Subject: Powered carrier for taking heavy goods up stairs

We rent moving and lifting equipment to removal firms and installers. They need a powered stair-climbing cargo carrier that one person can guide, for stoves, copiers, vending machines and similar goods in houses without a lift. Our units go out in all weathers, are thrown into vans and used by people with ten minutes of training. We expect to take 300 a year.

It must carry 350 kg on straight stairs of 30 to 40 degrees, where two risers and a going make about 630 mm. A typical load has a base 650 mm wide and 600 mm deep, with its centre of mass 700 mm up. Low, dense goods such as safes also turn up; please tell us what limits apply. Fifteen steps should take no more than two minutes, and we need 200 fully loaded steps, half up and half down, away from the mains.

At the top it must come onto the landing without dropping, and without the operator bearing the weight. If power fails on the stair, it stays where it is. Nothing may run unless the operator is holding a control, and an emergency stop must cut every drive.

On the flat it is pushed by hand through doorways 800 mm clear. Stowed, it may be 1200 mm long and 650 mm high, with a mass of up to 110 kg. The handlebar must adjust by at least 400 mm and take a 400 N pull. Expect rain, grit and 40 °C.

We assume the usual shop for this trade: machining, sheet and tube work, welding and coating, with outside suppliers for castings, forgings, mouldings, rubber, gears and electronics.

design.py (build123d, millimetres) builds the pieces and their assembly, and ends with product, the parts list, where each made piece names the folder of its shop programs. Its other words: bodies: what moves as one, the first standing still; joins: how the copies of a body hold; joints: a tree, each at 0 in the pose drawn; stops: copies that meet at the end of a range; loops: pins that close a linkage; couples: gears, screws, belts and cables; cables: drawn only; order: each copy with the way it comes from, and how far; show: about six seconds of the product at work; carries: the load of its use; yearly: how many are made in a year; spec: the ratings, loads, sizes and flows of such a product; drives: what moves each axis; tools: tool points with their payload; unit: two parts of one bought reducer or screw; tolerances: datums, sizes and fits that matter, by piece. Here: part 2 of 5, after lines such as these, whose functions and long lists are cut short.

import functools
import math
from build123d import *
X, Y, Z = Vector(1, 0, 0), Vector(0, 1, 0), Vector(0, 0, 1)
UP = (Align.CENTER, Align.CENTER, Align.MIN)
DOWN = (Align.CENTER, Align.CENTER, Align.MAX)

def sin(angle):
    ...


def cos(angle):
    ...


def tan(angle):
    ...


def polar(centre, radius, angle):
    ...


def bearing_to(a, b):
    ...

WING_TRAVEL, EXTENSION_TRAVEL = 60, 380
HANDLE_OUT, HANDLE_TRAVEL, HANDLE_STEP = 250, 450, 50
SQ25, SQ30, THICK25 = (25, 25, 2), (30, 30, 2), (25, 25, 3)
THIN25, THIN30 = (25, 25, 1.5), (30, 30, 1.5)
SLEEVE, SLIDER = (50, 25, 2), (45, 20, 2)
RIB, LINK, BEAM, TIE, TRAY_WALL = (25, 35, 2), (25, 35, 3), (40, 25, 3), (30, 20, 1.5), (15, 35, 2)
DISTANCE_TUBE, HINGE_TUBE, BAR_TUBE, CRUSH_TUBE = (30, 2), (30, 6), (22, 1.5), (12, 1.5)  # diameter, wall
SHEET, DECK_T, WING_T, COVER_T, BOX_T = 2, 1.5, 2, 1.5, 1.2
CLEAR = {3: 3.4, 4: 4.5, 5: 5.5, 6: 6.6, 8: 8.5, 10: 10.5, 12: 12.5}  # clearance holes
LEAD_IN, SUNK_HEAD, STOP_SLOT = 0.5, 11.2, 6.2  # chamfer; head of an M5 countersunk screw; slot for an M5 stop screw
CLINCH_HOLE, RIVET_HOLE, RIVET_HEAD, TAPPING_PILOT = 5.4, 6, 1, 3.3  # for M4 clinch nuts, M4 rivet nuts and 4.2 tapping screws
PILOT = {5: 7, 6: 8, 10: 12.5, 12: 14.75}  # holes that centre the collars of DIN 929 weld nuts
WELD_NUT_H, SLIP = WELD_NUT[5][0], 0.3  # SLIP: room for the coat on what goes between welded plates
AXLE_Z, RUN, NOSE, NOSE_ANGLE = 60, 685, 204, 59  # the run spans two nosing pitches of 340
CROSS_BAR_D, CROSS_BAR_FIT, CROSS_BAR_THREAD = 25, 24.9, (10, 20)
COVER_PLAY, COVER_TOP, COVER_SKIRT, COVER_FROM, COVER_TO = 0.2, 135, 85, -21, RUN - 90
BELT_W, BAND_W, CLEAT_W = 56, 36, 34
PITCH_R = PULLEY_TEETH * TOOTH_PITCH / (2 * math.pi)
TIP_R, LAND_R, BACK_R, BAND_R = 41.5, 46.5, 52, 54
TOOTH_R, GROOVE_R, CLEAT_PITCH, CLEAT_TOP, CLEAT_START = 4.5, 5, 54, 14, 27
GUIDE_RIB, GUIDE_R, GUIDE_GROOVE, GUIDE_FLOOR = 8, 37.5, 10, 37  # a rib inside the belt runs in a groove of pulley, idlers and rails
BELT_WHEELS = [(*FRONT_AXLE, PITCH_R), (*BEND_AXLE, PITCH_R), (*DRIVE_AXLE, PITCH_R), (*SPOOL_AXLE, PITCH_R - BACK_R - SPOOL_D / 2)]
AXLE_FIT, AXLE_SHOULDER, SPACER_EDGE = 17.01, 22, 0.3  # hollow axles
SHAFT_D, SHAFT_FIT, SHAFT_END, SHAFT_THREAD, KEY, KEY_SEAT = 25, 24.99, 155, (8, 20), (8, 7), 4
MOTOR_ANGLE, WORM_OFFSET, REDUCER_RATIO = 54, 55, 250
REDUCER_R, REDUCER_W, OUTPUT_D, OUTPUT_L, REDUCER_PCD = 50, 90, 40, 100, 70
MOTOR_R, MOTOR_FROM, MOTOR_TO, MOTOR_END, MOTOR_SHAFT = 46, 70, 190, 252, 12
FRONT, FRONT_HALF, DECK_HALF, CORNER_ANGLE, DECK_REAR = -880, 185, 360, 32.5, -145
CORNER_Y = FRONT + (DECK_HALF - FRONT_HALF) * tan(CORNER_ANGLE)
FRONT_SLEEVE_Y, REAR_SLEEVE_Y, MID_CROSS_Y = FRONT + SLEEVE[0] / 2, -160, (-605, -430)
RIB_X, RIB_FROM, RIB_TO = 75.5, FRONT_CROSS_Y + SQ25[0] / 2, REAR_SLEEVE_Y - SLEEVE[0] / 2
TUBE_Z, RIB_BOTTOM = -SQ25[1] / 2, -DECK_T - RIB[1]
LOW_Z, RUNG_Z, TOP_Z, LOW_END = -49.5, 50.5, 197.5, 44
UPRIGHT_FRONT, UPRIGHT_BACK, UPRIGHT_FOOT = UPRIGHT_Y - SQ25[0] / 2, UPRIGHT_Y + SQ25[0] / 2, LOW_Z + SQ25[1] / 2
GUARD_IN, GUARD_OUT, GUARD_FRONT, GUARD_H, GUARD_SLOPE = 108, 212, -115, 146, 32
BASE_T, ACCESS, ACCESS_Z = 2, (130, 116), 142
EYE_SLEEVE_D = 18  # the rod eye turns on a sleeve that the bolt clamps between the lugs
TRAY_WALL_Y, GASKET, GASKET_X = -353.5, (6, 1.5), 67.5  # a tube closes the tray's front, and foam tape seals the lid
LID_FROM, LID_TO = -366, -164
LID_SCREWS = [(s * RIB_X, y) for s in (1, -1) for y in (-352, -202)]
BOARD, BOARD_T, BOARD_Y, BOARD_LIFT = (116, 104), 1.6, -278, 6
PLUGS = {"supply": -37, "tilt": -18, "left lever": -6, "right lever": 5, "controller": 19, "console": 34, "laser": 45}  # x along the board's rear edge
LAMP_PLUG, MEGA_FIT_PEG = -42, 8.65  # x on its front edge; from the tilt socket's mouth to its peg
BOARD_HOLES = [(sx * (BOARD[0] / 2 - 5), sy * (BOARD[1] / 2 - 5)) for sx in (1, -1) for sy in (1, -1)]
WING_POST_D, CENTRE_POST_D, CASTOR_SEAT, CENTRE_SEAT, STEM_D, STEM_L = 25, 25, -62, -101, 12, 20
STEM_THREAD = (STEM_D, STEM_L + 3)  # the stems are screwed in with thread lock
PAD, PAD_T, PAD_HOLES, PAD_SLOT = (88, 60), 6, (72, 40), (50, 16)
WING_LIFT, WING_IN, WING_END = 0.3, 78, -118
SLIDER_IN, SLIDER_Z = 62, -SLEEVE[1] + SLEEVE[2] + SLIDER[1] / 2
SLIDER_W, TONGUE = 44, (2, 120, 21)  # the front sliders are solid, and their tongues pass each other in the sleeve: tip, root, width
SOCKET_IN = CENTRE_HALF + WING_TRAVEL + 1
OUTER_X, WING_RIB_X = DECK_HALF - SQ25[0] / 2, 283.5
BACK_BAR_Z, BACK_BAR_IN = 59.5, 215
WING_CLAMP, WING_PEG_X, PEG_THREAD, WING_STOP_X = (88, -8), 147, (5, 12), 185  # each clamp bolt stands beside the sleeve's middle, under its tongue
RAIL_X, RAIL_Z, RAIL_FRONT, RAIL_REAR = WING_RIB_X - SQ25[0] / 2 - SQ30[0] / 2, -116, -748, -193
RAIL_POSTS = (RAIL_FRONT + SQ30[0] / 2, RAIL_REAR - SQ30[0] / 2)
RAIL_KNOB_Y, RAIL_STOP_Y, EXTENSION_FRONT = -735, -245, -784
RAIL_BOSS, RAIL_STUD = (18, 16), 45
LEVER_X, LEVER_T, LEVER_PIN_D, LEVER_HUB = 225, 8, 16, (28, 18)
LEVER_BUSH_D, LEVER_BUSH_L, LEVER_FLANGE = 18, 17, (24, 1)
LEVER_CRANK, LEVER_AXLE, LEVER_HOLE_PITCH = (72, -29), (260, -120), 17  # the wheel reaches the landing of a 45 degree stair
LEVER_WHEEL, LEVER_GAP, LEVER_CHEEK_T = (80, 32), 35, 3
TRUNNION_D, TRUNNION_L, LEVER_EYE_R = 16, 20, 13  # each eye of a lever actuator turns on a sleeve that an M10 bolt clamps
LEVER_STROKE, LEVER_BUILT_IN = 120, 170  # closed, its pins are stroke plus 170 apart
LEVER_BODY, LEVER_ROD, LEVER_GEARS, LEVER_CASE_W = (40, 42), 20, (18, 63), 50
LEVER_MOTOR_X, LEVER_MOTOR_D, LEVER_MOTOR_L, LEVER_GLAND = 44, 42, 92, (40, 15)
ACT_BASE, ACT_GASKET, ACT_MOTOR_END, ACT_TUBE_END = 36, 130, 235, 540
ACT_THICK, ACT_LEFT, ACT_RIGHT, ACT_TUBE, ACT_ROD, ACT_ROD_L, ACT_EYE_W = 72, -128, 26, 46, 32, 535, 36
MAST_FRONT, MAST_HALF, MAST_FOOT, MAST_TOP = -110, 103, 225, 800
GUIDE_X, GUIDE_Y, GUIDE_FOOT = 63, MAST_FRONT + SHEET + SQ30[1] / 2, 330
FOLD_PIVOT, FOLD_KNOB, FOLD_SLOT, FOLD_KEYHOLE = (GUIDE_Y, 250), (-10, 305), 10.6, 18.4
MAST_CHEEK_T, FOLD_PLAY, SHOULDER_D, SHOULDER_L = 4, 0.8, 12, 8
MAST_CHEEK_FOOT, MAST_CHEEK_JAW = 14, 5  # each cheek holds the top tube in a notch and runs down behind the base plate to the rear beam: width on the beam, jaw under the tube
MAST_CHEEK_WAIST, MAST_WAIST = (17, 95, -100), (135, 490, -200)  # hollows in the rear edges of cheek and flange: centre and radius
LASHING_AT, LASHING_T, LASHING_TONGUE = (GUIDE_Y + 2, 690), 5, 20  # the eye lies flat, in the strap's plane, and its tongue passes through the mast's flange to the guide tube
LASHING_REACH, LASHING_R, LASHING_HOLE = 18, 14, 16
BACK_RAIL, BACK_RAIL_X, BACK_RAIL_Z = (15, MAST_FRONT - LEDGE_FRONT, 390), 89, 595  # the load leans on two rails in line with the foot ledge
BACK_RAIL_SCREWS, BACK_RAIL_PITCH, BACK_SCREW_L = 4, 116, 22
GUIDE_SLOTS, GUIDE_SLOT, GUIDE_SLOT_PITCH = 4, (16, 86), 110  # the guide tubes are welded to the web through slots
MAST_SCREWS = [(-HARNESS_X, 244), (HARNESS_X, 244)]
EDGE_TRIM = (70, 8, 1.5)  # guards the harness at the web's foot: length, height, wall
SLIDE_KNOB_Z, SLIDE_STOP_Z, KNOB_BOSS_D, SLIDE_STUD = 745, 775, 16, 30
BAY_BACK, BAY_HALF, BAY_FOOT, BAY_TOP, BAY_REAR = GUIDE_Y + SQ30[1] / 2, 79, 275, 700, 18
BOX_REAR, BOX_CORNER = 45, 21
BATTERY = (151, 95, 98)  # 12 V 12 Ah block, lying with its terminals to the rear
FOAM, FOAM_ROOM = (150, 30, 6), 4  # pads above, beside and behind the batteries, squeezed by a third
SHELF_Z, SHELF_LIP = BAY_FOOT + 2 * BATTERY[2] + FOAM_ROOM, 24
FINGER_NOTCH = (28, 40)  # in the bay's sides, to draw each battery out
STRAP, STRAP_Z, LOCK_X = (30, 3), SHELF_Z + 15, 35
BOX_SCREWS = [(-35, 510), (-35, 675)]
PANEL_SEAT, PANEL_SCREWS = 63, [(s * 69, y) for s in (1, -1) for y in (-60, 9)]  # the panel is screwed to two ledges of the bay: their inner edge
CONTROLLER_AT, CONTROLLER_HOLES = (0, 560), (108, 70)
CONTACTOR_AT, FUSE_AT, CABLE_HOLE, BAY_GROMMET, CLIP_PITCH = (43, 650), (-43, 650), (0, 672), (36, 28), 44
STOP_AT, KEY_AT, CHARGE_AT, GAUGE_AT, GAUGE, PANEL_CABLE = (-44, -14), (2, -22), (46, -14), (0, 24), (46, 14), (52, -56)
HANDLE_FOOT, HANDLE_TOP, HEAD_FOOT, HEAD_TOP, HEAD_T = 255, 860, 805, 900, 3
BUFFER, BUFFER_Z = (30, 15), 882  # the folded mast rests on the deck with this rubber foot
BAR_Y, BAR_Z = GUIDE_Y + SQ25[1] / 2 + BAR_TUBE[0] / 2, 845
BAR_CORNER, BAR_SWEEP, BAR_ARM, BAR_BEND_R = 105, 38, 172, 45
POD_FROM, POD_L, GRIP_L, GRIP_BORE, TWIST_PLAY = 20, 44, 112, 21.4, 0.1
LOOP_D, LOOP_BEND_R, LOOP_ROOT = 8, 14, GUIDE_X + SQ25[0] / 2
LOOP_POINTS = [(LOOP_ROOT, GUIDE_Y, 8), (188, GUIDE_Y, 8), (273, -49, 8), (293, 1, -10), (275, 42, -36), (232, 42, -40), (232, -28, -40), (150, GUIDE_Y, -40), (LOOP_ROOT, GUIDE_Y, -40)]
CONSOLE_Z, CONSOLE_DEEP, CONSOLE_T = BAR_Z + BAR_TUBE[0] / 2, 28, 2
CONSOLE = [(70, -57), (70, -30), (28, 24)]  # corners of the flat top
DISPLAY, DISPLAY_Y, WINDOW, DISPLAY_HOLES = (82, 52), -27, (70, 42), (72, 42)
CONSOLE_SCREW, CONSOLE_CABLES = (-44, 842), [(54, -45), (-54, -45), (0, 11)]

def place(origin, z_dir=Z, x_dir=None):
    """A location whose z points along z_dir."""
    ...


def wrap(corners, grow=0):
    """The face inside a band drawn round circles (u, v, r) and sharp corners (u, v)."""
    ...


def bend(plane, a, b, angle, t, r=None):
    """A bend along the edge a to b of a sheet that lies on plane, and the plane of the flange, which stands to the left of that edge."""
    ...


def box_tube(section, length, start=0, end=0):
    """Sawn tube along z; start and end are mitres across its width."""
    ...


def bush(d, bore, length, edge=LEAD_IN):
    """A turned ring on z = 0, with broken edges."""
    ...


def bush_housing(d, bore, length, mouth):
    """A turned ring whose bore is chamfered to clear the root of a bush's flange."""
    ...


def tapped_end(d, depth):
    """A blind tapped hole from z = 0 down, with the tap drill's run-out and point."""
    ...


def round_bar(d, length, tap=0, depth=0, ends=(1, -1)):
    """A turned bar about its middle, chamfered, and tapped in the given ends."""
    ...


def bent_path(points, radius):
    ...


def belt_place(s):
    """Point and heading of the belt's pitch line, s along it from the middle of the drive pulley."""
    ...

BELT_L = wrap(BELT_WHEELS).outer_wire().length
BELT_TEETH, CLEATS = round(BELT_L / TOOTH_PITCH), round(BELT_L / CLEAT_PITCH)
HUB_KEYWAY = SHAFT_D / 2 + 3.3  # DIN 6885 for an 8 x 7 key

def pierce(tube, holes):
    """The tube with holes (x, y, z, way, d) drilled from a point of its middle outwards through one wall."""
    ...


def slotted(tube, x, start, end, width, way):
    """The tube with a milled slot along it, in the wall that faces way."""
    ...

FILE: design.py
def make_mast_cheek():
    seat, jaw, front = TOP_Z + SQ25[1] / 2, TOP_Z - SQ25[1] / 2 - SLIP, GUARD_FRONT + BASE_T
    notch = [(UPRIGHT_BACK - 3, jaw - MAST_CHEEK_JAW), (UPRIGHT_BACK - 3, jaw), (UPRIGHT_FRONT + 2, jaw + 2, -2), (UPRIGHT_FRONT + 2, seat - 2, -2), (UPRIGHT_BACK, seat)]
    reach, start = math.dist(FOLD_PIVOT, FOLD_KNOB), bearing_to(FOLD_PIVOT, FOLD_KNOB)
    with BuildSketch() as slot:  # the knob's steel hub locks in the keyhole; five turns out, its stud passes the slot
        with Locations(FOLD_PIVOT):
            Circle(reach + FOLD_SLOT / 2)
            Circle(reach - FOLD_SLOT / 2, mode=Mode.SUBTRACT)
        Polygon(FOLD_PIVOT, polar(FOLD_PIVOT, 2 * reach, start), polar(FOLD_PIVOT, 2 * reach, start + 40), align=None, mode=Mode.INTERSECT)
        with Locations(FOLD_KNOB):
            Circle(FOLD_KEYHOLE / 2)
    with BuildPart() as cheek:
        with BuildSketch(Plane.YZ):
            add(wrap([(front, 0), (front + MAST_CHEEK_FOOT, 0), MAST_CHEEK_WAIST, *notch, (*FOLD_KNOB, 25), (-42, 322, 4), (*FOLD_PIVOT, FOLD_PIVOT[0] - front)]))
            with Locations(FOLD_PIVOT):
                Circle(SHOULDER_D / 2 + 0.1, mode=Mode.SUBTRACT)
            add(slot.sketch, mode=Mode.SUBTRACT)
        extrude(amount=MAST_CHEEK_T / 2, both=True)
    return cheek.part


def make_board_lid():
    half, lip = RIB_X + RIB[0] / 2 - 3, RIB_X - RIB[0] / 2 - 18
    with BuildPart() as lid:
        with BuildSketch():
            add(wrap([(-half + 3, LID_FROM + 3, 3), (-lip - 3, LID_FROM), (-lip - 3, LID_FROM + 6), (-lip, LID_FROM + 6), (-lip, LID_FROM + 3), (lip, LID_FROM + 3), (lip, LID_FROM + 6),
                      (lip + 3, LID_FROM + 6), (lip + 3, LID_FROM), (half - 3, LID_FROM + 3, 3), (half - 3, LID_TO - 3, 3), (-half + 3, LID_TO - 3, 3)]))
            with Locations(*LID_SCREWS):
                Circle(CLEAR[4] / 2, mode=Mode.SUBTRACT)
            with Locations(*((x, BOARD_Y + y) for x, y in BOARD_HOLES)):
                Circle(4.2 / 2, mode=Mode.SUBTRACT)  # M3 clinch standoffs
        extrude(amount=COVER_T)
        zone, front = bend(Plane.XY, (lip, LID_FROM + 3), (-lip, LID_FROM + 3), 90, COVER_T)
        add(zone)
        with BuildSketch(front):
            Rectangle(2 * lip, RIB[1] - 3, align=Align.MIN)
        extrude(amount=COVER_T)
    return lid.part


def make_control_board():
    with BuildPart() as board:
        with BuildSketch():
            Rectangle(*BOARD)
            with Locations(*BOARD_HOLES):
                Circle(3.2 / 2, mode=Mode.SUBTRACT)
            with Locations((PLUGS["tilt"], BOARD[1] / 2 - MEGA_FIT_PEG)):
                Circle(3 / 2, mode=Mode.SUBTRACT)
        extrude(amount=BOARD_T)
    return board.part


# ---------------------------------------------------------------- wings
CRUSH_HOLE = CRUSH_TUBE[0] + 0.2
CORNER_MITRE = (90 - CORNER_ANGLE) / 2
CORNER_FROM = (FRONT_HALF, FRONT + SQ25[0] / 2 / cos(CORNER_ANGLE))  # centre line of the corner tube
CORNER_TO = polar(CORNER_FROM, (OUTER_X - FRONT_HALF) / cos(CORNER_ANGLE), CORNER_ANGLE)
WING_RIB_FROM = FRONT + SQ25[0] / cos(CORNER_ANGLE) + (WING_RIB_X - FRONT_HALF) * tan(CORNER_ANGLE)


def make_wing_sheet():
    with BuildPart() as sheet:
        with BuildSketch():
            Polygon((WING_IN, FRONT), (FRONT_HALF, FRONT), (DECK_HALF, CORNER_Y), (DECK_HALF, DECK_REAR), (WING_IN, DECK_REAR), align=None)
        extrude(amount=WING_T / 2, both=True)
    return sheet.part


def make_wing_socket():
    return box_tube(SLEEVE, FRONT_HALF - SOCKET_IN)


def make_front_slider():  # turned round, it serves the left wing
    (tip, root, width), half = TONGUE, SLIDER_W / 2
    hole = tapped_end(*PEG_THREAD)
    with BuildPart() as slider:
        with BuildSketch():
            Polygon((tip, 2 - half), (tip + 6, -half), (FRONT_HALF, -half), (FRONT_HALF, half), (root + 6, half), (root, half - 3), (root, width - half),
                    (tip + 6, width - half), (tip, width - half - 2), align=None)
        extrude(amount=SLIDER[1] / 2, both=True)
        with Locations(place((WING_PEG_X, 0, -SLIDER[1] / 2), -Z)):
            add(hole, mode=Mode.SUBTRACT)
            CounterSinkHole(PEG_THREAD[0] / 2, SUNK_HEAD / 2, PEG_THREAD[1], 90)
    return slider.part


WING_SLOT = (WING_STOP_X - SLIDER_IN + 0.5, WING_STOP_X - SLIDER_IN + WING_TRAVEL - 0.5)


def make_rear_slider():
    return slotted(box_tube(SLIDER, OUTER_X - SQ25[0] / 2 - SLIDER_IN), 0, *WING_SLOT, STOP_SLOT, -Y)


def make_corner_tube():
    return box_tube(THIN25, math.dist(CORNER_FROM, CORNER_TO), -CORNER_ANGLE, CORNER_MITRE)


def make_outer_tube():
    return box_tube(THIN25, WING_END - CORNER_TO[1], -CORNER_MITRE)


def make_wing_rib():
    tube = box_tube(THIN25, REAR_SLEEVE_Y - SLIDER[0] / 2 - WING_RIB_FROM, CORNER_ANGLE)
    return pierce(tube, [(0, 0, y - WING_RIB_FROM, way, d) for y in RAIL_POSTS for way, d in ((X, CLEAR[8]), (-X, CRUSH_HOLE))])


def make_back_post():
    return box_tube(THIN25, BACK_BAR_Z - SQ25[1] / 2)


def make_back_bar():
    return box_tube(THIN25, DECK_HALF - BACK_BAR_IN)


WING_POST_L = -SQ25[1] - CASTOR_SEAT + WING_LIFT


def make_castor_post():
    return round_bar(WING_POST_D, WING_POST_L, *STEM_THREAD, ends=(-1,))


def make_rail():
    stop = [(0, 0, RAIL_STOP_Y - RAIL_FRONT, way, d) for way, d in ((-X, CRUSH_HOLE), (X, CLEAR[8]))]
    return pierce(box_tube(THIN30, RAIL_REAR - RAIL_FRONT), [(0, 0, RAIL_KNOB_Y - RAIL_FRONT, X, CLEAR[8]), *stop])


def make_rail_boss():
    return bush(RAIL_BOSS[0], 8, RAIL_BOSS[1], 0)  # M8


def make_rail_post():
    length = -RAIL_Z - SQ30[1] / 2
    return pierce(box_tube(THIN30, length), [(0, 0, length + TUBE_Z, way, CRUSH_HOLE) for way in (X, -X)])


def crush_sleeve(width):
    """Keeps a bolt from flattening the thin tubes that it passes; it stands on the last wall."""
    return bush(CRUSH_TUBE[0], CRUSH_TUBE[0] - 2 * CRUSH_TUBE[1], width - THIN25[2], 0)


def make_post_sleeve():
    return crush_sleeve(THIN30[0] + THIN25[0])


def make_stop_sleeve():
    return crush_sleeve(THIN30[0])


EXTENSION_SLOT = (RAIL_KNOB_Y - EXTENSION_FRONT - 1, RAIL_KNOB_Y - EXTENSION_FRONT + EXTENSION_TRAVEL - (CLEAR[8] - 8) / 2)


def make_rail_extension():  # the knob's stud runs in the slot and presses the far wall, so it cannot drop out
    return slotted(box_tube(THIN25, RAIL_STOP_Y - CRUSH_TUBE[0] / 2 - EXTENSION_FRONT), 0, *EXTENSION_SLOT, CLEAR[8], X)


# ---------------------------------------------------------------- support levers
def make_lever():
    y, z = LEVER_AXLE
    with BuildPart() as lever:
        with BuildSketch(Plane.YZ):
            add(wrap([(0, 0, 20), (76, -77, 14), (y - 96, z - 7, 10), (y + 8, z - 22, 5), (y + 8, z + 22, 5), (y - 62, z + 46, -30), (116, -30, -28), (*LEVER_CRANK, 15)]))
            Circle(LEVER_HUB[0] / 2 + 0.1, mode=Mode.SUBTRACT)
            with Locations(LEVER_CRANK):
                Circle(10 / 2, mode=Mode.SUBTRACT)  # M10
            with Locations(LEVER_AXLE):
                with GridLocations(0, LEVER_HOLE_PITCH, 1, 3):  # three heights for the wheel
                    Circle(CLEAR[8] / 2, mode=Mode.SUBTRACT)
        extrude(amount=LEVER_T / 2, both=True)
    return lever.part


def make_lever_hub():
    return bush_housing(LEVER_HUB[0], LEVER_BUSH_D, LEVER_HUB[1], LEVER_FLANGE[1])  # H7 for a composite bush 16 x 18, reamed after welding


def make_trunnion():
    return bush(TRUNNION_D, CLEAR[10], TRUNNION_L, SPACER_EDGE)


def wheel_sleeve(length):
    """The wheel turns on it, and the axle bolt clamps it between the cheeks."""
    return bush(CRUSH_TUBE[0], CRUSH_TUBE[0] - 2 * CRUSH_TUBE[1], length, 0)


def make_small_wheel_sleeve():
    return wheel_sleeve(SQ25[0])


def make_lever_wheel_sleeve():
    return wheel_sleeve(LEVER_GAP)


def make_lever_cheek():
    t, half, foot, knee, slope = LEVER_CHEEK_T, 15, -104, -72, 55
    rise = (LEVER_GAP - 3 * t * (1 - cos(slope))) / sin(slope)
    with BuildPart() as cheek:
        with BuildSketch():
            Polygon((foot, -half + 4), (knee - 12, -half), (knee, -half), (knee, half), (knee - 12, half), (foot, half - 4), align=None)
        extrude(amount=t)
        zone, joggle = bend(Plane.XY, (knee, half), (knee, -half), slope, t)
        add(zone)
        with BuildSketch(joggle):
            Rectangle(2 * half, rise, align=Align.MIN)
        extrude(amount=t)
        zone, flat = bend(joggle, (0, rise), (2 * half, rise), -slope, t)
        add(zone)
        with BuildSketch(Plane.XY.offset(LEVER_GAP)):
            add(wrap([(flat.origin.X, -half), (8, -22, 5), (8, 22, 5), (flat.origin.X, half)]))
            with GridLocations(0, LEVER_HOLE_PITCH, 1, 3):
                Circle(CLEAR[8] / 2, mode=Mode.SUBTRACT)
        extrude(amount=t)
    return cheek.part


# ---------------------------------------------------------------- mast and battery box
def make_mast():
    half, web = MAST_HALF - 2 * SHEET, Plane((0, MAST_FRONT, 0), -X, Y)
    root, edge = MAST_FRONT + 2 * SHEET, -75
    with BuildPart() as mast:
        with BuildSketch(web):
            with Locations((0, MAST_FOOT)):
                Rectangle(2 * half, MAST_TOP - MAST_FOOT, align=(Align.CENTER, Align.MIN))
            with Locations(*MAST_SCREWS):
                Circle(CLEAR[5] / 2, mode=Mode.SUBTRACT)
            with Locations((0, BACK_RAIL_Z)):
                with GridLocations(2 * BACK_RAIL_X, BACK_RAIL_PITCH, 2, BACK_RAIL_SCREWS):
                    Circle(CLEAR[4] / 2, mode=Mode.SUBTRACT)
            with Locations((0, (GUIDE_FOOT + MAST_TOP) / 2)):
                with GridLocations(2 * GUIDE_X, GUIDE_SLOT_PITCH, 2, GUIDE_SLOTS):
                    SlotOverall(*GUIDE_SLOT[::-1], rotation=90, mode=Mode.SUBTRACT)
        extrude(amount=SHEET)
        for s in (1, -1):
            a, b = [(s * half, MAST_TOP), (s * half, MAST_FOOT)][::s]
            add(bend(web, a, b, 90, SHEET)[0])
            with BuildSketch(Plane.YZ.offset(s * (MAST_HALF - SHEET / 2))):
                add(wrap([(root, MAST_FOOT), (-80, MAST_FOOT + 10, 10), (*FOLD_KNOB, 22), MAST_WAIST, (edge - 10, MAST_TOP - 10, 10), (root, MAST_TOP)]))
                with Locations(FOLD_PIVOT):
                    Circle(SHOULDER_D / 2 + 0.1, mode=Mode.SUBTRACT)
                with Locations(FOLD_KNOB):
                    Circle(PILOT[10] / 2, mode=Mode.SUBTRACT)
                with Locations((GUIDE_Y, SLIDE_KNOB_Z)):
                    Circle(CLEAR[10] / 2, mode=Mode.SUBTRACT)
                with Locations(LASHING_AT):
                    Rectangle(LASHING_TONGUE + SLIP, LASHING_T + SLIP, mode=Mode.SUBTRACT)
            extrude(amount=SHEET / 2, both=True)
    return mast.part


def make_lashing_eye():  # takes the hook of the load's strap
    with BuildPart() as eye:
        with BuildSketch():
            add(wrap([(0, -LASHING_R - 1), (LASHING_REACH, 0, LASHING_R), (0, LASHING_R + 1)]))
            Rectangle(MAST_HALF - GUIDE_X - SQ30[0] / 2, LASHING_TONGUE, align=(Align.MAX, Align.CENTER))
            with Locations((LASHING_REACH, 0)):
                Circle(LASHING_HOLE / 2, mode=Mode.SUBTRACT)
        extrude(amount=LASHING_T / 2, both=True)
    return eye.part


def make_back_rail():
    width, depth, length = BACK_RAIL
    with BuildPart() as rail:
        with BuildSketch(Plane.YZ):
            Polygon((0, -length / 2), (0, length / 2), (-depth, length / 2 - depth * tan(15)), (-depth, depth * tan(15) - length / 2), align=None)
        extrude(amount=width / 2, both=True)
        with Locations(place((0, 0, 0), Y)):
            with GridLocations(0, BACK_RAIL_PITCH, 1, BACK_RAIL_SCREWS):
                Hole(TAPPING_PILOT / 2, BACK_SCREW_L)
                with Locations((0, 0, -BACK_SCREW_L)):  # the drill's point
                    Cone(0, TAPPING_PILOT / 2, TAPPING_PILOT / 2 / tan(59), align=DOWN, mode=Mode.SUBTRACT)
    return rail.part


def make_guide_tube():
    holes = [(0, 0, SLIDE_KNOB_Z - GUIDE_FOOT, way, CLEAR[8]) for way in (X, -X)]
    return pierce(box_tube(SQ30, MAST_TOP - GUIDE_FOOT), [*holes, (0, 0, SLIDE_STOP_Z - GUIDE_FOOT, Y, PILOT[5])])


def make_knob_boss():
    return bush(KNOB_BOSS_D, 8, MAST_HALF - SHEET - GUIDE_X - SQ30[0] / 2, 0)  # M8


def bay_screws():
    """Where the motor controller, the contactor and the fuse holder are screwed to the bay."""
    controller = [(CONTROLLER_AT[0] + sx * CONTROLLER_HOLES[1] / 2, CONTROLLER_AT[1] + sz * CONTROLLER_HOLES[0] / 2) for sx in (1, -1) for sz in (1, -1)]
    return controller + [(x, z + s * CLIP_PITCH / 2) for x, z in (CONTACTOR_AT, FUSE_AT) for s in (1, -1)]


def make_battery_bay():
    half, back = BAY_HALF - 2 * BOX_T, Plane((0, BAY_BACK, 0), -X, Y)
    root, seat = BAY_BACK + 2 * BOX_T, Plane.XY.offset(BAY_TOP - 2 * BOX_T)
    top, ledge_from = BAY_TOP - 3 * BOX_T, BAY_BACK + 10
    with BuildPart() as bay:
        with BuildSketch(back):
            with Locations((0, BAY_FOOT)):
                Rectangle(2 * half, top - BAY_FOOT, align=(Align.CENTER, Align.MIN))
                Rectangle(2 * PANEL_SEAT, BAY_TOP - BOX_T - BAY_FOOT, align=(Align.CENTER, Align.MIN))
            with Locations(*((-x, z) for x, z in bay_screws())):
                Circle(CLINCH_HOLE / 2, mode=Mode.SUBTRACT)
            with Locations(CABLE_HOLE):
                Circle(BAY_GROMMET[0] / 2, mode=Mode.SUBTRACT)
            with Locations(*((0, BAY_FOOT + (k + 0.5) * BATTERY[2]) for k in (0, 1))):
                RectangleRounded(86, 66, 10, mode=Mode.SUBTRACT)  # the batteries breathe into the mast
        extrude(amount=BOX_T)
        for s in (1, -1):
            a, b = [(s * half, top), (s * half, BAY_FOOT)][::s]
            add(bend(back, a, b, 90, BOX_T)[0])
            with BuildSketch(Plane.YZ.offset(s * (BAY_HALF - BOX_T / 2))):
                Polygon((root, BAY_FOOT), (BAY_REAR, BAY_FOOT), (BAY_REAR, SHELF_Z + 10), (-20, SHELF_Z + 48), (-20, top - 54), (BAY_REAR, top - 16), (BAY_REAR, top), (root, top), align=None)
                with Locations(*((BAY_REAR, BAY_FOOT + (k + 0.5) * BATTERY[2]) for k in (0, 1))):
                    RectangleRounded(2 * FINGER_NOTCH[0], FINGER_NOTCH[1], 12, mode=Mode.SUBTRACT)
                with Locations(*BOX_SCREWS):
                    Circle(CLINCH_HOLE / 2, mode=Mode.SUBTRACT)
            extrude(amount=BOX_T / 2, both=True)
            a, b = [(s * half, BAY_REAR), (s * half, ledge_from)][::s]
            add(bend(seat, a, b, -90, BOX_T)[0])
            with BuildSketch(seat):
                with Locations((s * (PANEL_SEAT + half) / 2, ledge_from)):
                    Rectangle(half - PANEL_SEAT, BAY_REAR - ledge_from, align=(Align.CENTER, Align.MIN))
                with Locations(*PANEL_SCREWS):
                    Circle(CLINCH_HOLE / 2, mode=Mode.SUBTRACT)
            extrude(amount=BOX_T)
    return bay.part


BATTERY_FACE = BAY_BACK + BOX_T + BATTERY[1]
SHELF_FACE = BATTERY_FACE + FOAM_ROOM
BOX_HALF = BAY_HALF + COVER_PLAY + BOX_T


def make_box_floor():
    side = [(BOX_HALF, BAY_BACK), (BOX_HALF, BOX_REAR - BOX_CORNER), (BOX_HALF - BOX_CORNER, BOX_REAR)]
    with BuildPart() as floor:
        with BuildSketch():
            Polygon(*side, *((-x, y) for x, y in side[::-1]), align=None)
            with Locations((0, SHELF_FACE + STRAP[1] / 2)):
                Rectangle(STRAP[0] - 9, STRAP[1] + 1.4, mode=Mode.SUBTRACT)  # takes the strap's tab
        extrude(amount=-BOX_T)
    return floor.part


def make_shelf():
    half, edge, front = BAY_HALF - BOX_T, SHELF_FACE - 2 * BOX_T, BAY_BACK + BOX_T
    with BuildPart() as shelf:
        with BuildSketch():
            Polygon((3 - half, front), (half - 3, front), (half, front + 3), (half, edge), (-half, edge), (-half, front + 3), align=None)
        extrude(amount=BOX_T)
        zone, lip = bend(Plane.XY, (-half, edge), (half, edge), 90, BOX_T)
        add(zone)
        with BuildSketch(lip):
            Rectangle(2 * half, SHELF_LIP - 2 * BOX_T, align=Align.MIN)
            with Locations(*((half + x, STRAP_Z - SHELF_Z - 2 * BOX_T) for x in (0, LOCK_X))):
                Circle(PILOT[5] / 2, mode=Mode.SUBTRACT)
        extrude(amount=BOX_T)
    return shelf.part


def make_battery_strap():
    with BuildPart() as strap:
        with BuildSketch(Plane.XZ):
            with Locations((0, BAY_FOOT)):
                Rectangle(STRAP[0], STRAP_Z + 10 - BAY_FOOT, align=(Align.CENTER, Align.MIN))
                Rectangle(STRAP[0] - 10, 5, align=(Align.CENTER, Align.MAX))
            with Locations((0, STRAP_Z)):
                Circle(CLEAR[5] / 2, mode=Mode.SUBTRACT)
        extrude(amount=-STRAP[1])
    return strap.part

def make_battery_cover():
    height, back = BAY_TOP + 2 - BAY_FOOT, Plane((0, BOX_REAR, BAY_FOOT), X, -Y)
    setback = 2 * BOX_T * tan(22.5)
    half, slant = BOX_HALF - BOX_CORNER - setback, BOX_CORNER / cos(45) - 2 * setback
    side = BOX_REAR - BOX_CORNER - setback - BAY_BACK - 4
    with BuildPart() as cover:
        with BuildSketch(back):
            Rectangle(2 * half, height, align=(Align.CENTER, Align.MIN))
            with Locations((LOCK_X, STRAP_Z - BAY_FOOT)):
                Circle(13 / 2, mode=Mode.SUBTRACT)
        extrude(amount=BOX_T)
        for s in (1, -1):
            a, b = [(s * half, height), (s * half, 0)][::s]
            zone, corner = bend(back, a, b, 45, BOX_T)
            add(zone)
            with BuildSketch(corner):
                Rectangle(height, slant, align=Align.MIN)
            extrude(amount=BOX_T)
            zone, wall = bend(corner, (0, slant), (height, slant), 45, BOX_T)
            add(zone)
            with BuildSketch(wall):
                Rectangle(height, side, align=Align.MIN)
            extrude(amount=BOX_T)
        with Locations(*(place((0, *screw), X) for screw in BOX_SCREWS)):
            Hole(CLEAR[4] / 2)
    return cover.part


PANEL_HOLE = 22.3  # IEC 60947-5-1 mounting hole


def make_control_panel():
    half, rear = BAY_HALF - 0.5, BOX_REAR - BOX_T - 0.5
    side = [(half, BAY_BACK + SLIP), (half, BOX_REAR - BOX_CORNER - 1), (BOX_HALF - BOX_CORNER - 1.5, rear)]
    with BuildPart() as panel:
        with BuildSketch(Plane.XY.offset(BAY_TOP - BOX_T)):
            Polygon(*side, *((-x, y) for x, y in side[::-1]), align=None)
            with Locations(STOP_AT, KEY_AT, CHARGE_AT):
                Circle(PANEL_HOLE / 2, mode=Mode.SUBTRACT)
            with Locations(GAUGE_AT):
                Rectangle(*GAUGE, mode=Mode.SUBTRACT)
            with Locations(PANEL_CABLE):
                Circle(12 / 2, mode=Mode.SUBTRACT)
            with Locations(*PANEL_SCREWS):
                Circle(CLEAR[4] / 2, mode=Mode.SUBTRACT)
        extrude(amount=BOX_T)
    return panel.part


# ---------------------------------------------------------------- handle
HANDLE_SLOT = (SLIDE_STOP_Z - HANDLE_FOOT - HANDLE_TRAVEL + 0.5, SLIDE_STOP_Z - HANDLE_FOOT - 0.5)


def make_handle_tube():
    heights = [(0, 0, SLIDE_KNOB_Z - HANDLE_FOOT - out, -X, CLEAR[8]) for out in range(0, HANDLE_TRAVEL + 1, HANDLE_STEP)]  # the left knob's stud locks in one of these
    return slotted(pierce(box_tube(THIN25, HANDLE_TOP - HANDLE_FOOT), heights), 0, *HANDLE_SLOT, STOP_SLOT, Y)


def make_head_plate():
    side = [(LOOP_ROOT - 4, HEAD_FOOT), (LOOP_ROOT - 4, HANDLE_TOP + 8), (32, HEAD_TOP)]
    with BuildPart() as plate:
        with BuildSketch(Plane.XZ) as outline:
            Polygon(*side, *((-x, z) for x, z in side[::-1]), align=None)
            fillet(outline.vertices(), 3)
            with Locations((0, BUFFER_Z)):
                Circle(5 / 2, mode=Mode.SUBTRACT)  # M5
        extrude(amount=HEAD_T)
    return plate.part


def make_head_tube():
    return box_tube(THIN25, 2 * GUIDE_X - THIN25[0])


def bar_points():
    end = polar((BAR_CORNER, 0), BAR_ARM, BAR_SWEEP)
    return [(-end[0], end[1], 0), (-BAR_CORNER, 0, 0), (BAR_CORNER, 0, 0), (*end, 0)]


def make_handlebar():
    path = bent_path(bar_points(), BAR_BEND_R)
    with BuildPart() as bar:
        with BuildSketch(Plane(path @ 0, z_dir=path % 0)):
            Circle(BAR_TUBE[0] / 2)
            Circle(BAR_TUBE[0] / 2 - BAR_TUBE[1], mode=Mode.SUBTRACT)
        sweep(path=path)
    return bar.part


def loop_points(side):
    return [(side * x, y, z) for x, y, z in LOOP_POINTS]


def bent_rod(points, d, radius):
    """Round rod through the points: straights, and bends of one radius."""
    points = [Vector(p) for p in points]
    start, parts = points[0], []
    for a, b, c in zip(points, points[1:], points[2:]):
        into, out = (b - a).normalized(), (c - b).normalized()
        angle, normal = into.get_angle(out), into.cross(out).normalized()
        end = b - into * radius * tan(angle / 2)
        parts.append(Solid.make_cylinder(d / 2, (end - start).length, Plane(start, z_dir=into)))
        parts.append(Solid.revolve(Face(Wire.make_circle(d / 2, Plane(end, normal, into))), angle, Axis(end + normal.cross(into) * radius, normal)))
        start = b + out * radius * tan(angle / 2)
    with BuildPart() as rod:
        add([*parts, Solid.make_cylinder(d / 2, (points[-1] - start).length, Plane(start, z_dir=out))])
    return rod.part


def make_right_hand_guard():
    return bent_rod(loop_points(1), LOOP_D, LOOP_BEND_R)


def make_left_hand_guard():
    return bent_rod(loop_points(-1), LOOP_D, LOOP_BEND_R)


CONSOLE_RIM = [*((-x, y) for x, y in CONSOLE), *CONSOLE[::-1]]  # clockwise from the front
CONSOLE_INSIDE = CONSOLE[0][0] + CONSOLE_T


def make_console():
    with BuildPart() as console:
        with BuildSketch():
            Polygon((-CONSOLE[0][0], BAR_Y - 4), (CONSOLE[0][0], BAR_Y - 4), *CONSOLE[1:], *((-x, y) for x, y in CONSOLE[:0:-1]), align=None)
            with Locations((0, DISPLAY_Y)):
                RectangleRounded(*WINDOW, 2, mode=Mode.SUBTRACT)
        extrude(amount=CONSOLE_T)
        for a, b in zip(CONSOLE_RIM, CONSOLE_RIM[1:]):
            way = bearing_to(a, b)
            zone, skirt = bend(Plane.XY, polar(a, 0.5, way), polar(b, -0.5, way), -90, CONSOLE_T)
            add(zone)
            with BuildSketch(skirt):
                Rectangle(math.dist(a, b) - 1, CONSOLE_DEEP - CONSOLE_T, align=Align.MIN)
            extrude(amount=CONSOLE_T)
        with Locations(place((0, CONSOLE_SCREW[0], CONSOLE_SCREW[1] - CONSOLE_Z), X)):
            Hole(CLEAR[4] / 2)
    return console.part


def make_console_floor():
    half = CONSOLE_INSIDE - COVER_PLAY - 2 * BOX_T
    side = [(half, CONSOLE[0][1]), (half, CONSOLE[1][1] + 3), (CONSOLE[2][0], CONSOLE[2][1] + 1.5)]
    with BuildPart() as floor:
        with BuildSketch():
            Polygon(*side, *((-x, y) for x, y in side[::-1]), align=None)
            with Locations((0, DISPLAY_Y)):
                with GridLocations(*DISPLAY_HOLES, 2, 2):
                    Circle(CLEAR[3] / 2, mode=Mode.SUBTRACT)
            with Locations(*CONSOLE_CABLES):
                Circle(12 / 2, mode=Mode.SUBTRACT)  # grommets
        extrude(amount=BOX_T)
        for s in (1, -1):
            a, b = [(s * half, CONSOLE[1][1] - 2), (s * half, CONSOLE[0][1])][::s]
            zone, flange = bend(Plane.XY, a, b, 90, BOX_T)
            add(zone)
            with BuildSketch(flange):
                Rectangle(math.dist(a, b), 18, align=Align.MIN)
            extrude(amount=BOX_T)
        with Locations(place((0, CONSOLE_SCREW[0], CONSOLE_SCREW[1] - CONSOLE_Z + CONSOLE_DEEP), X)):
            Hole(CLINCH_HOLE / 2)
    return floor.part


# ---------------------------------------------------------------- bought: belt and drives
def make_belt():
    def ring(inner, outer):
        return wrap(BELT_WHEELS, outer - PITCH_R).cut(wrap(BELT_WHEELS, inner - PITCH_R))

    def spots(count, start=0):
        return [Location(at, heading) for at, heading in (belt_place(start + k * BELT_L / count) for k in range(count))]

    foot, top, flank = PITCH_R - BAND_R + 3, PITCH_R - AXLE_Z, 15
    with BuildPart() as belt:
        with BuildSketch(Plane.YZ):
            add(ring(LAND_R, BACK_R))
            with Locations(*spots(BELT_TEETH)):
                with Locations((0, PITCH_R - TIP_R - TOOTH_R)):
                    Circle(TOOTH_R)
        extrude(amount=BELT_W / 2, both=True)
        with BuildSketch(Plane.YZ):
            add(ring(BACK_R - 1, BAND_R))
        extrude(amount=BAND_W / 2, both=True)
        with BuildSketch(Plane.YZ):  # the guide rib is slit across at each tooth so that it bends
            add(ring(GUIDE_R, LAND_R + 1))
        extrude(amount=GUIDE_RIB / 2, both=True)
        with BuildSketch(Plane.YZ):
            with Locations(*spots(CLEATS, CLEAT_START)):
                Polygon((-flank, foot), (-CLEAT_TOP / 2, top), (CLEAT_TOP / 2, top), (flank, foot), align=None)
        extrude(amount=CLEAT_W / 2, both=True)
    return belt.part


def make_reducer_case():
    with BuildPart() as case:
        with Locations(place((0, -WORM_OFFSET, 0), X)):
            Cylinder(REDUCER_R, REDUCER_W - 14)
            fillet(case.edges().filter_by(GeomType.CIRCLE), 6)
            Cylinder(REDUCER_R - 7, REDUCER_W)
        with BuildSketch(Plane.XZ):  # worm barrel, and the bell that holds the planetary first stage
            Polygon((0, -52), (22, -52), (26, -48), (26, 30), (MOTOR_R, 54), (MOTOR_R, MOTOR_FROM), (0, MOTOR_FROM), align=None)
        revolve(axis=Axis.Z)
        Cylinder(16, 72, mode=Mode.SUBTRACT)
        with Locations((0, 0, -46)):
            Cylinder(MOTOR_SHAFT / 2 + 0.05, 130, align=UP, mode=Mode.SUBTRACT)
        with Locations(place((0, -WORM_OFFSET, 0), X)):
            Cylinder(REDUCER_R - 5, 27, mode=Mode.SUBTRACT)
            Hole(OUTPUT_D / 2 + 0.05)
        with Locations(place((REDUCER_W / 2, -WORM_OFFSET, 0), X)):
            with PolarLocations(REDUCER_PCD / 2, 4, 45):
                Cylinder(8 / 2, 14, align=DOWN, mode=Mode.SUBTRACT)
    return case.part


def make_reducer_output():
    with BuildPart() as output:
        Cylinder(OUTPUT_D / 2, OUTPUT_L)
        Cylinder(WORM_OFFSET - 13.5, 26)  # worm wheel
        Hole(SHAFT_D / 2)
        Box(HUB_KEYWAY, KEY[0], OUTPUT_L, align=(Align.MIN, Align.CENTER, Align.CENTER), mode=Mode.SUBTRACT)
    return output.part


def make_reducer_worm():
    with BuildPart() as worm:
        Cylinder(13, 71)
        with Locations((0, 0, -45)):
            Cylinder(MOTOR_SHAFT / 2, MOTOR_FROM + 45, align=UP)
    return worm.part


def make_motor_stator():
    with BuildPart() as stator:
        with Locations((0, 0, MOTOR_FROM)):
            Cylinder(MOTOR_R, MOTOR_TO - MOTOR_FROM, align=UP)
        chamfer(stator.edges().filter_by(GeomType.CIRCLE), 1)
        with Locations((0, 0, MOTOR_FROM + 8)):
            Cylinder(33, MOTOR_TO - MOTOR_FROM - 16, align=UP, mode=Mode.SUBTRACT)
        Cylinder(MOTOR_SHAFT / 2 + 0.05, MOTOR_END, align=UP, mode=Mode.SUBTRACT)
    return stator.part


def make_motor_rotor():
    with BuildPart() as rotor:
        for d, start, end in ((MOTOR_SHAFT, MOTOR_FROM, MOTOR_TO + 28), (65, MOTOR_FROM + 12, MOTOR_TO - 28), (30, MOTOR_TO - 28, MOTOR_TO - 8.5)):
            with Locations((0, 0, start)):
                Cylinder(d / 2, end - start, align=UP)
    return rotor.part


def make_motor_brake():
    with BuildPart() as brake:
        with Locations((0, 0, MOTOR_TO)):
            Cylinder(38, 32, align=UP)
            Cylinder(MOTOR_SHAFT / 2 + 0.1, 32, align=UP, mode=Mode.SUBTRACT)
    return brake.part


MOTOR_OUTLET = MOTOR_TO + 24


def make_brake_cover():
    length = MOTOR_END - MOTOR_TO
    with BuildPart() as cover:
        with Locations((0, 0, MOTOR_TO)):
            Cylinder(MOTOR_R + 2, length, align=UP)
        fillet(cover.edges().sort_by(Axis.Z)[-1], 10)
        with Locations((0, 0, MOTOR_TO)):
            with PolarLocations(MOTOR_R - 1, 4, 45):  # ears and heads of the tie screws
                Cylinder(6, length - 16, align=UP)
                Cylinder(3.5, length - 11, align=UP)
            Cylinder(MOTOR_R - 5, length - 4, align=UP, mode=Mode.SUBTRACT)
        with Locations(place((0, 0, MOTOR_OUTLET), Y)):
            Cylinder(14, MOTOR_R + 5, align=UP, mode=Mode.SUBTRACT)
    return cover.part


def make_motor_grommet():
    with BuildPart() as grommet:
        with Locations(place((0, MOTOR_R - 6, MOTOR_OUTLET), Y)):
            Cylinder(14, 7, align=UP)
            Cylinder(9, 7, align=UP, mode=Mode.SUBTRACT)
    return grommet.part


def actuator_section(left, right, thick, z, r=14):
    with BuildSketch(Plane.XY.offset(z)) as section:
        with Locations(((left + right) / 2, 0)):
            RectangleRounded(right - left, thick, r)
    return section.sketch


def make_actuator_gear_case():
    sections = [actuator_section(-95, 12, ACT_THICK - 8, ACT_BASE), actuator_section(-100, 16, ACT_THICK - 4, ACT_BASE + 16),
                actuator_section(-103, 19, ACT_THICK, ACT_BASE + 18), actuator_section(ACT_LEFT, ACT_RIGHT, ACT_THICK, ACT_BASE + 52), actuator_section(ACT_LEFT, ACT_RIGHT, ACT_THICK, ACT_GASKET)]
    with BuildPart() as case:
        loft(sections, ruled=True)
        with BuildSketch(Plane.YZ):  # rear eye
            add(wrap([(0, 0, 22), (22, ACT_BASE + 2), (-22, ACT_BASE + 2)]))
            Circle(CROSS_BAR_D / 2, mode=Mode.SUBTRACT)
        extrude(amount=ACT_EYE_W / 2, both=True)
        with Locations(*((x, y, ACT_BASE) for x in (-82, -40) for y in (-20, 20))):
            Cylinder(4.5, 4, align=DOWN)
        with Locations((0, 0, ACT_GASKET)):
            Cylinder(ACT_ROD / 2 + 0.1, 42, align=DOWN, mode=Mode.SUBTRACT)
    return case.part


def make_actuator_gasket():
    section = actuator_section(ACT_LEFT, ACT_RIGHT, ACT_THICK, ACT_GASKET)
    with BuildPart() as gasket:
        extrude(section, amount=2)
        Cylinder(ACT_ROD / 2 + 0.1, ACT_MOTOR_END, align=UP, mode=Mode.SUBTRACT)
    return gasket.part


ACT_CABLE = (-46, 0)


def make_actuator_motor():
    right = -ACT_TUBE / 2
    sections = [actuator_section(ACT_LEFT, right, ACT_THICK, ACT_GASKET + 2), actuator_section(ACT_LEFT + 3, right, ACT_THICK - 3, ACT_MOTOR_END - 6)]
    lid = actuator_section(ACT_LEFT + 4, right - 1, ACT_THICK - 5, ACT_MOTOR_END - 6, 13)
    with BuildPart() as motor:
        loft(sections, ruled=True)
        extrude(lid, amount=6)
        fillet(motor.faces().sort_by(Axis.Z)[-1].edges(), 2.5)
        with Locations(*((x, y, ACT_MOTOR_END) for x in (ACT_LEFT + 15, right - 12) for y in (-23, 23))):
            Cylinder(4, 3, align=DOWN, mode=Mode.SUBTRACT)
            Cylinder(2.8, 6, align=DOWN)
        with Locations((*ACT_CABLE, ACT_MOTOR_END)):
            Cylinder(7, 3, align=UP)
    return motor.part


def make_actuator_tube():
    with BuildPart() as tube:
        with BuildSketch(Plane.XY.offset(ACT_GASKET + 2)):
            RectangleRounded(ACT_TUBE, ACT_TUBE, 8)
            with PolarLocations(ACT_TUBE / 2, 4):
                with GridLocations(0, 11, 1, 3):
                    Circle(1.6, mode=Mode.SUBTRACT)
        extrude(amount=ACT_TUBE_END - ACT_GASKET - 14)
        with BuildSketch(Plane.XY.offset(ACT_TUBE_END - 12)):  # cap with the wiper
            RectangleRounded(ACT_TUBE + 3, ACT_TUBE + 3, 9)
        extrude(amount=10)
        with Locations((0, 0, ACT_TUBE_END)):
            Cylinder(ACT_ROD / 2 + 3, 2, align=DOWN)
            with GridLocations(ACT_TUBE - 12, ACT_TUBE - 12, 2, 2):
                Cylinder(3, 2, align=DOWN)
        Cylinder(ACT_ROD / 2 + 0.1, ACT_TUBE_END, align=UP, mode=Mode.SUBTRACT)
    return tube.part


def make_actuator_rod():
    with BuildPart() as rod:
        with Locations((0, 0, 17)):
            Cylinder(ACT_ROD / 2, ACT_ROD_L + 17, align=DOWN)
        chamfer(rod.edges().sort_by(Axis.Z)[-1], 5)
        with Locations((0, 0, -41), (0, 0, -48)):
            Torus(ACT_ROD / 2 + 1.5, 3.2)
        with Locations((0, 0, -36)):
            Torus(ACT_ROD / 2 + 2.5, 3.8)
        Box(8, ACT_ROD, 44, mode=Mode.SUBTRACT)
        with Locations(place((0, 0, 0), X)):
            Cylinder(EYE_SLEEVE_D / 2, ACT_ROD + 2, mode=Mode.SUBTRACT)
    return rod.part


LEVER_CLOSED = LEVER_STROKE + LEVER_BUILT_IN
LEVER_BODY_END, LEVER_ROD_L = LEVER_CLOSED - 40, LEVER_CLOSED - LEVER_GEARS[1] - 5


def make_lever_actuator_motor():
    (start, end), inner, outer = LEVER_GEARS, -LEVER_BODY[0] / 2 - 1, LEVER_MOTOR_X + LEVER_CASE_W / 2
    with BuildSketch(Plane.XY.offset(start)) as section:
        with Locations(((inner + outer) / 2, 0)):
            RectangleRounded(outer - inner, LEVER_CASE_W, 8)
    with BuildPart() as motor:
        extrude(section.sketch, amount=end - start)  # gear case
        chamfer(motor.faces().filter_by(Axis.Z).edges(), 1)
        with BuildSketch(Plane.XY.offset(start + 14)):  # joint of its lid
            with Locations(((inner + outer) / 2, 0)):
                RectangleRounded(outer - inner + 2, LEVER_CASE_W + 2, 9)
                RectangleRounded(outer - inner - 1.2, LEVER_CASE_W - 1.2, 7.4, mode=Mode.SUBTRACT)
        extrude(amount=0.8, mode=Mode.SUBTRACT)
        with Locations((LEVER_MOTOR_X, 0, end)):
            Cylinder(LEVER_MOTOR_D / 2, LEVER_MOTOR_L, align=UP)
        fillet(motor.edges().sort_by(Axis.Z)[-1], 4)
        with BuildSketch(Plane.YZ):  # rear eye
            add(wrap([(0, 0, LEVER_EYE_R), (12, start + 1), (-12, start + 1)]))
            Circle(TRUNNION_D / 2 + 0.1, mode=Mode.SUBTRACT)
        extrude(amount=TRUNNION_L / 2 - 0.3, both=True)
        with Locations(((inner + outer) / 2, 0, start)):
            with GridLocations(outer - inner - 14, LEVER_CASE_W - 14, 2, 2):  # screws of the lid
                Cylinder(3, 2, align=DOWN)
        with Locations((*LEVER_GLAND, start)):
            Cylinder(6, 8, align=DOWN)  # cable gland, beside the way of the eye's bolt
    return motor.part


def make_lever_actuator_body():
    with BuildPart() as body:
        with BuildSketch(Plane.XY.offset(LEVER_GEARS[1])):
            RectangleRounded(*LEVER_BODY, 5)
            with GridLocations(LEVER_BODY[0], 0, 2, 1):
                Circle(2, mode=Mode.SUBTRACT)
        extrude(amount=LEVER_BODY_END - LEVER_GEARS[1] - 6)
        with BuildSketch(Plane.XY.offset(LEVER_BODY_END - 6)):  # end cap, its screws and the wiper
            RectangleRounded(LEVER_BODY[0] + 1, LEVER_BODY[1] + 1, 5.5)
        extrude(amount=6)
        with Locations((0, 0, LEVER_BODY_END)):
            with GridLocations(LEVER_BODY[0] - 11, LEVER_BODY[1] - 11, 2, 2):
                Cylinder(2.8, 2, align=UP)
            Cylinder(LEVER_ROD / 2 + 4, 16, align=UP)
        Cylinder(LEVER_ROD / 2 + 0.1, LEVER_CLOSED, align=UP, mode=Mode.SUBTRACT)
    return body.part


def make_lever_actuator_rod():
    with BuildPart() as rod:
        Cylinder(LEVER_ROD / 2, LEVER_ROD_L, align=DOWN)
        with Locations((0, 0, -22)):
            with GridLocations(TRUNNION_L + 1.4, 0, 2, 1):  # flats of the eye
                Box(2, LEVER_ROD, 22, align=UP, mode=Mode.SUBTRACT)
        with Locations(place((0, 0, 0), X)):
            Cylinder(LEVER_EYE_R, TRUNNION_L - 0.6)
            Hole(TRUNNION_D / 2 + 0.1)
    return rod.part


# ---------------------------------------------------------------- bought: castors and wheels
CASTOR_T, CASTOR_CUP, CASTOR_AXLE = 3, 7, 8


def make_castor_head(castor, plate=False):
    r = castor[4] / 2
    with BuildPart() as head:
        Cylinder(r - 3, CASTOR_CUP, align=DOWN)
        if plate:
            with BuildSketch():
                RectangleRounded(*PAD, 5)
                with GridLocations(*PAD_HOLES, 2, 2):
                    Circle(CLEAR[6] / 2, mode=Mode.SUBTRACT)
            extrude(amount=-CASTOR_T)
        else:
            fillet(head.edges().sort_by(Axis.Z)[-1], 4)
            Cylinder(STEM_D / 2, STEM_L, align=UP)
        Cylinder(7, CASTOR_CUP + CASTOR_T + 6, align=DOWN)  # king pin
        with Locations((0, 0, -CASTOR_CUP - CASTOR_T - 0.4)):
            Cylinder(r - 12, 3, align=DOWN)  # lower race and its balls
            with Locations((0, 0, -2)):
                with PolarLocations(r - 11.5, 12, 15):
                    Sphere(1.8)
    return head.part


def make_castor_fork(castor, slots=False):
    d, tread, height, trail, head = castor
    top, axle, half, r = -CASTOR_CUP - 0.2, d / 2 - height, tread / 2 + 2, head / 2
    hoop = [(-half - CASTOR_T, axle - 12), (half + CASTOR_T, axle - 12), (half + CASTOR_T, axle + 14), (r - 8, top - 8, 8), (8 - r, top - 8, 8), (-half - CASTOR_T, axle + 14)]
    room = [(-half, axle - 20), (half, axle - 20), (half, axle + 14), (r - 8, top - 8, 5), (8 - r, top - 8, 5), (-half, axle + 14)]
    with BuildPart() as fork:
        with BuildSketch(Plane.XZ):
            add(wrap(hoop))
            add(wrap(room), mode=Mode.SUBTRACT)
        extrude(amount=d, both=True)
        with BuildSketch(Plane.YZ):
            add(wrap([(-r, top + 1), (-r, top - 8), (trail, axle, 11), (r, top - 8), (r, top + 1)]))
        extrude(amount=head, both=True, mode=Mode.INTERSECT)
        with BuildSketch():
            add(wrap([(0, 0, r + 0.5), (r + 0.5, d), (-r - 0.5, d)]))
        extrude(amount=-height, mode=Mode.INTERSECT)
        Cylinder(7.1, 30, mode=Mode.SUBTRACT)
        if slots:  # for a wheel brake that this castor does not have
            with Locations((0, trail - 2, axle + 34)):
                Box(head, 6, 12, mode=Mode.SUBTRACT)
        with Locations(place((0, trail, axle), X)):
            Cylinder(CASTOR_AXLE / 2, 2 * half + 2 * CASTOR_T + 11)
        for s in (1, -1):  # head and nut of the axle
            with BuildSketch(Plane((s * (half + CASTOR_T), trail, axle), Y, X * s)):
                RegularPolygon(6.5, 6, major_radius=False)
            extrude(amount=4.5)
    return fork.part


def make_wheel_centre(d, tread, hub, tyre, axle=CASTOR_AXLE):
    with BuildPart() as centre:
        Cylinder(d / 2 - tyre, tread)
        for end in (1, -1):
            with Locations(place((0, 0, end * tread / 2), Z * end)):
                Cylinder(d / 2 - tyre - 3.5, 4, align=DOWN, mode=Mode.SUBTRACT)
        Cylinder(min(d / 5, 16), tread - 2)
        Cylinder(axle / 2 + 4, hub)
        Hole(axle / 2 + 0.1)
    return centre.part


def make_tyre(d, tread, tyre, crown):
    with BuildPart() as ring:
        Cylinder(d / 2, tread)
        fillet(ring.edges().filter_by(GeomType.CIRCLE), crown)
        Hole(d / 2 - tyre)
    return ring.part


# ---------------------------------------------------------------- bought: electrics
BATTERY_POLES = [(-62, 24), (-62, -24)]


def make_battery():
    with BuildPart() as battery:
        Box(*BATTERY, align=(Align.CENTER, Align.MAX, Align.CENTER))
        fillet(battery.edges().filter_by(Axis.Z), 3)
        with Locations(*(place((x, 0, z), Y) for x, z in BATTERY_POLES)):
            Cylinder(5, 6, align=UP)  # M5 screw terminals
    return battery.part


CONTROLLER_POLES, CONTROLLER_H, FOOT_T = (-36, -12, 12, 36), 38, 4


def make_motor_controller():
    with BuildPart() as unit:
        with BuildSketch():
            RectangleRounded(CONTROLLER_HOLES[0] + 12, CONTROLLER_HOLES[1] + 12, 5)
            with GridLocations(*CONTROLLER_HOLES, 2, 2):
                Circle(CLEAR[4] / 2, mode=Mode.SUBTRACT)
        extrude(amount=FOOT_T)
        with BuildSketch(Plane.XY.offset(FOOT_T)):
            RectangleRounded(CONTROLLER_HOLES[0] - 12, CONTROLLER_HOLES[1] + 8, 5)
        extrude(amount=CONTROLLER_H - FOOT_T)
        with Locations(*((x, 22, CONTROLLER_H) for x in CONTROLLER_POLES)):
            Cylinder(5, 7, align=UP)  # B+, M1, M2, B-
        with Locations((0, -22, CONTROLLER_H)):
            Box(30, 10, 8, align=UP)  # keyed signal socket
    return unit.part


def footed_block(width, height):
    with BuildPart() as unit:
        with BuildSketch():
            RectangleRounded(width, CLIP_PITCH + 10, 4)
            with GridLocations(0, CLIP_PITCH, 1, 2):
                Circle(CLEAR[4] / 2, mode=Mode.SUBTRACT)
        extrude(amount=FOOT_T)
        with BuildSketch(Plane.XY.offset(FOOT_T)):
            RectangleRounded(width, CLIP_PITCH - 10, 4)
        extrude(amount=height - FOOT_T)
        with Locations((0, 0, height)):
            with GridLocations(width - 16, 0, 2, 1):
                Cylinder(4, 7, align=UP)
    return unit.part


def make_contactor():
    return footed_block(44, 42)


def make_fuse_holder():
    height = 20
    body = footed_block(40, height)
    with BuildPart() as holder:
        add(body)
        with Locations((-4, 11, height), (0, -11, height)):
            Box(19, 5, 6, align=UP)  # blade fuses of the thin leads and of the board's feed
        with Locations((12, 11, height), (14, -11, height), (-14, -11, height)):
            Cylinder(2.5, 7, align=UP)  # and their terminals
    return holder.part


def make_foam_pad(size):
    with BuildPart() as pad:
        Box(*size, align=UP)
    return pad.part


def make_lid_gasket():
    width, thick = GASKET
    with BuildPart() as gasket:
        with BuildSketch():
            with Locations((0, LID_TO)):
                Rectangle(2 * GASKET_X + width, LID_TO - TRAY_WALL_Y + width / 2, align=(Align.CENTER, Align.MAX))
                Rectangle(2 * GASKET_X - width, LID_TO - TRAY_WALL_Y - width / 2, align=(Align.CENTER, Align.MAX), mode=Mode.SUBTRACT)
        extrude(amount=thick)
    return gasket.part


def make_edge_trim():
    length, height, wall = EDGE_TRIM
    with BuildPart() as trim:
        with BuildSketch(Plane.YZ):
            with Locations((0, height / 2 - wall)):
                RectangleRounded(SHEET + 2 * wall, height, wall)
            Rectangle(SHEET - 0.1, height, align=(Align.CENTER, Align.MIN), mode=Mode.SUBTRACT)
        extrude(amount=length / 2, both=True)
    return trim.part


def make_buffer():
    with BuildPart() as buffer:
        Cylinder(BUFFER[0] / 2, BUFFER[1], align=UP)
        Cylinder(5 / 2, 8, align=DOWN)
    return buffer.part


def panel_device(front, height, depth):
    """Collar, threaded neck and contact block of a 22 mm panel device; the panel's face is z = 0."""
    with BuildPart() as device:
        Cylinder(front / 2, height, align=UP)
        fillet(device.edges().sort_by(Axis.Z)[-1], 1.2)
        Cylinder(22 / 2, 14, align=DOWN)
        with Locations((0, 0, -14)):
            Box(12, 15, depth - 14, align=DOWN)
    return device.part


STOP_TRAVEL, KEY_TURN, TWIST = 4, 90, 70


def make_stop_button_body():
    device = panel_device(29, 11, 40)
    with BuildPart() as body:
        add(device)
        with Locations((0, 0, 9 - STOP_TRAVEL)):
            Cylinder(9.05, 10, align=UP, mode=Mode.SUBTRACT)
    return body.part


def make_stop_button_head():
    with BuildPart() as head:
        with Locations((0, 0, 18)):
            Cylinder(16, 14, align=UP)
        fillet(head.edges().sort_by(Axis.Z)[-1], 8)
        with Locations((0, 0, 9)):
            Cylinder(9, 9, align=UP)
    return head.part


def make_key_switch():
    device = panel_device(29, 8, 40)
    with BuildPart() as switch:
        add(device)
        Cylinder(6.05, 8, align=UP, mode=Mode.SUBTRACT)
    return switch.part


def make_switch_key():
    with BuildPart() as key:
        Cylinder(6, 8, align=UP)  # the lock's barrel turns with it
        with BuildSketch(Plane.XZ):
            add(wrap([(-4, 7), (4, 7), (4, 14), (0, 26, 11), (-4, 14)]))
            with Locations((0, 31)):
                Circle(2, mode=Mode.SUBTRACT)
        extrude(amount=1.2, both=True)
    return key.part


def make_charging_socket():
    body = panel_device(28, 4, 28)
    with BuildPart() as socket:
        add(body)
        with Locations((0, 0, 4)):
            with PolarLocations(4.5, 3, 90):
                Cylinder(1.3, 10, align=DOWN, mode=Mode.SUBTRACT)
    return socket.part


def make_battery_gauge():
    with BuildPart() as gauge:
        with BuildSketch():
            RectangleRounded(GAUGE[0] + 4, GAUGE[1] + 4, 2)
        extrude(amount=2.5)
        Box(GAUGE[0] + 0.08, GAUGE[1] + 0.08, 20, align=DOWN)
    return gauge.part


DISPLAY_H = CONSOLE_DEEP - BOX_T - 0.5


def make_display():
    with BuildPart() as display:
        Box(*DISPLAY, DISPLAY_H, align=UP)
        with BuildSketch(Plane.XY.offset(DISPLAY_H)):
            RectangleRounded(WINDOW[0] - 1, WINDOW[1] - 1, 2)
        extrude(amount=2)
        with GridLocations(*DISPLAY_HOLES, 2, 2):
            Cylinder(3 / 2, 8, align=UP, mode=Mode.SUBTRACT)
    return display.part


POD_TOP, POD_BELLY, POD_SEAM, POD_SLIT, POD_SCREW, POD_SEAT = 26, 40, 22, 1.2, 16.5, 8
ROCKER, ROCKER_SWING = (21, 16), 8
TOP_ROCKER, FRONT_ROCKER = Pos(-3.5, POD_TOP - 1), Pos(-22, 4) * Rot(0, 0, 90)  # the front one works the support levers


def make_switch_pod(belly, *rockers, seam=None):
    outline = [(-10, -10, 13), (belly - 13, -10, 13), (belly - 13, 0, 13), (8, POD_TOP - 8, 8), (-15, POD_TOP - 8, 8)]
    with BuildPart() as pod:
        with BuildSketch(Plane.XY.offset(-POD_L / 2)):
            add(wrap(outline))
        extrude(amount=POD_L)
        fillet(pod.faces().filter_by(Axis.Z).edges(), 3)
        if seam:  # joint between the switch's case and the throttle's
            with Locations((seam, 0, 0)):
                Box(0.8, 2 * POD_L, 2 * POD_L, mode=Mode.SUBTRACT)
            with BuildSketch(Plane.XY.offset(1.2 - POD_L / 2)):
                add(wrap(outline, -1.2))
            extrude(amount=POD_L - 2.4)
        else:  # bezel of the top rocker
            with BuildSketch(Plane.XZ.offset(2 - POD_TOP)):
                with Locations((TOP_ROCKER.position.X, 0)):
                    RectangleRounded(ROCKER[0] + 8, ROCKER[1] + 7, 2)
            extrude(amount=-3.5)
        Cylinder(BAR_TUBE[0] / 2 + 0.02, POD_L, mode=Mode.SUBTRACT)
        Box(belly, POD_SLIT, POD_L, align=(Align.MIN, Align.CENTER, Align.CENTER), mode=Mode.SUBTRACT)
        with Locations(place((POD_SCREW, 0, 0), Y)):  # a screw draws the slit shut
            Cylinder(4 / 2, POD_SEAT + 3, align=UP, mode=Mode.SUBTRACT)
            Cylinder(CLEAR[4] / 2, POD_SEAT, align=DOWN, mode=Mode.SUBTRACT)
            with Locations((0, 0, -POD_SEAT)):
                Cylinder(8 / 2, 20, align=DOWN, mode=Mode.SUBTRACT)
        with Locations(*rockers):
            Box(ROCKER[0] + 1.4, 10, ROCKER[1] + 0.2, mode=Mode.SUBTRACT)
            Cylinder(1, ROCKER[1] + 1)
    return pod.part
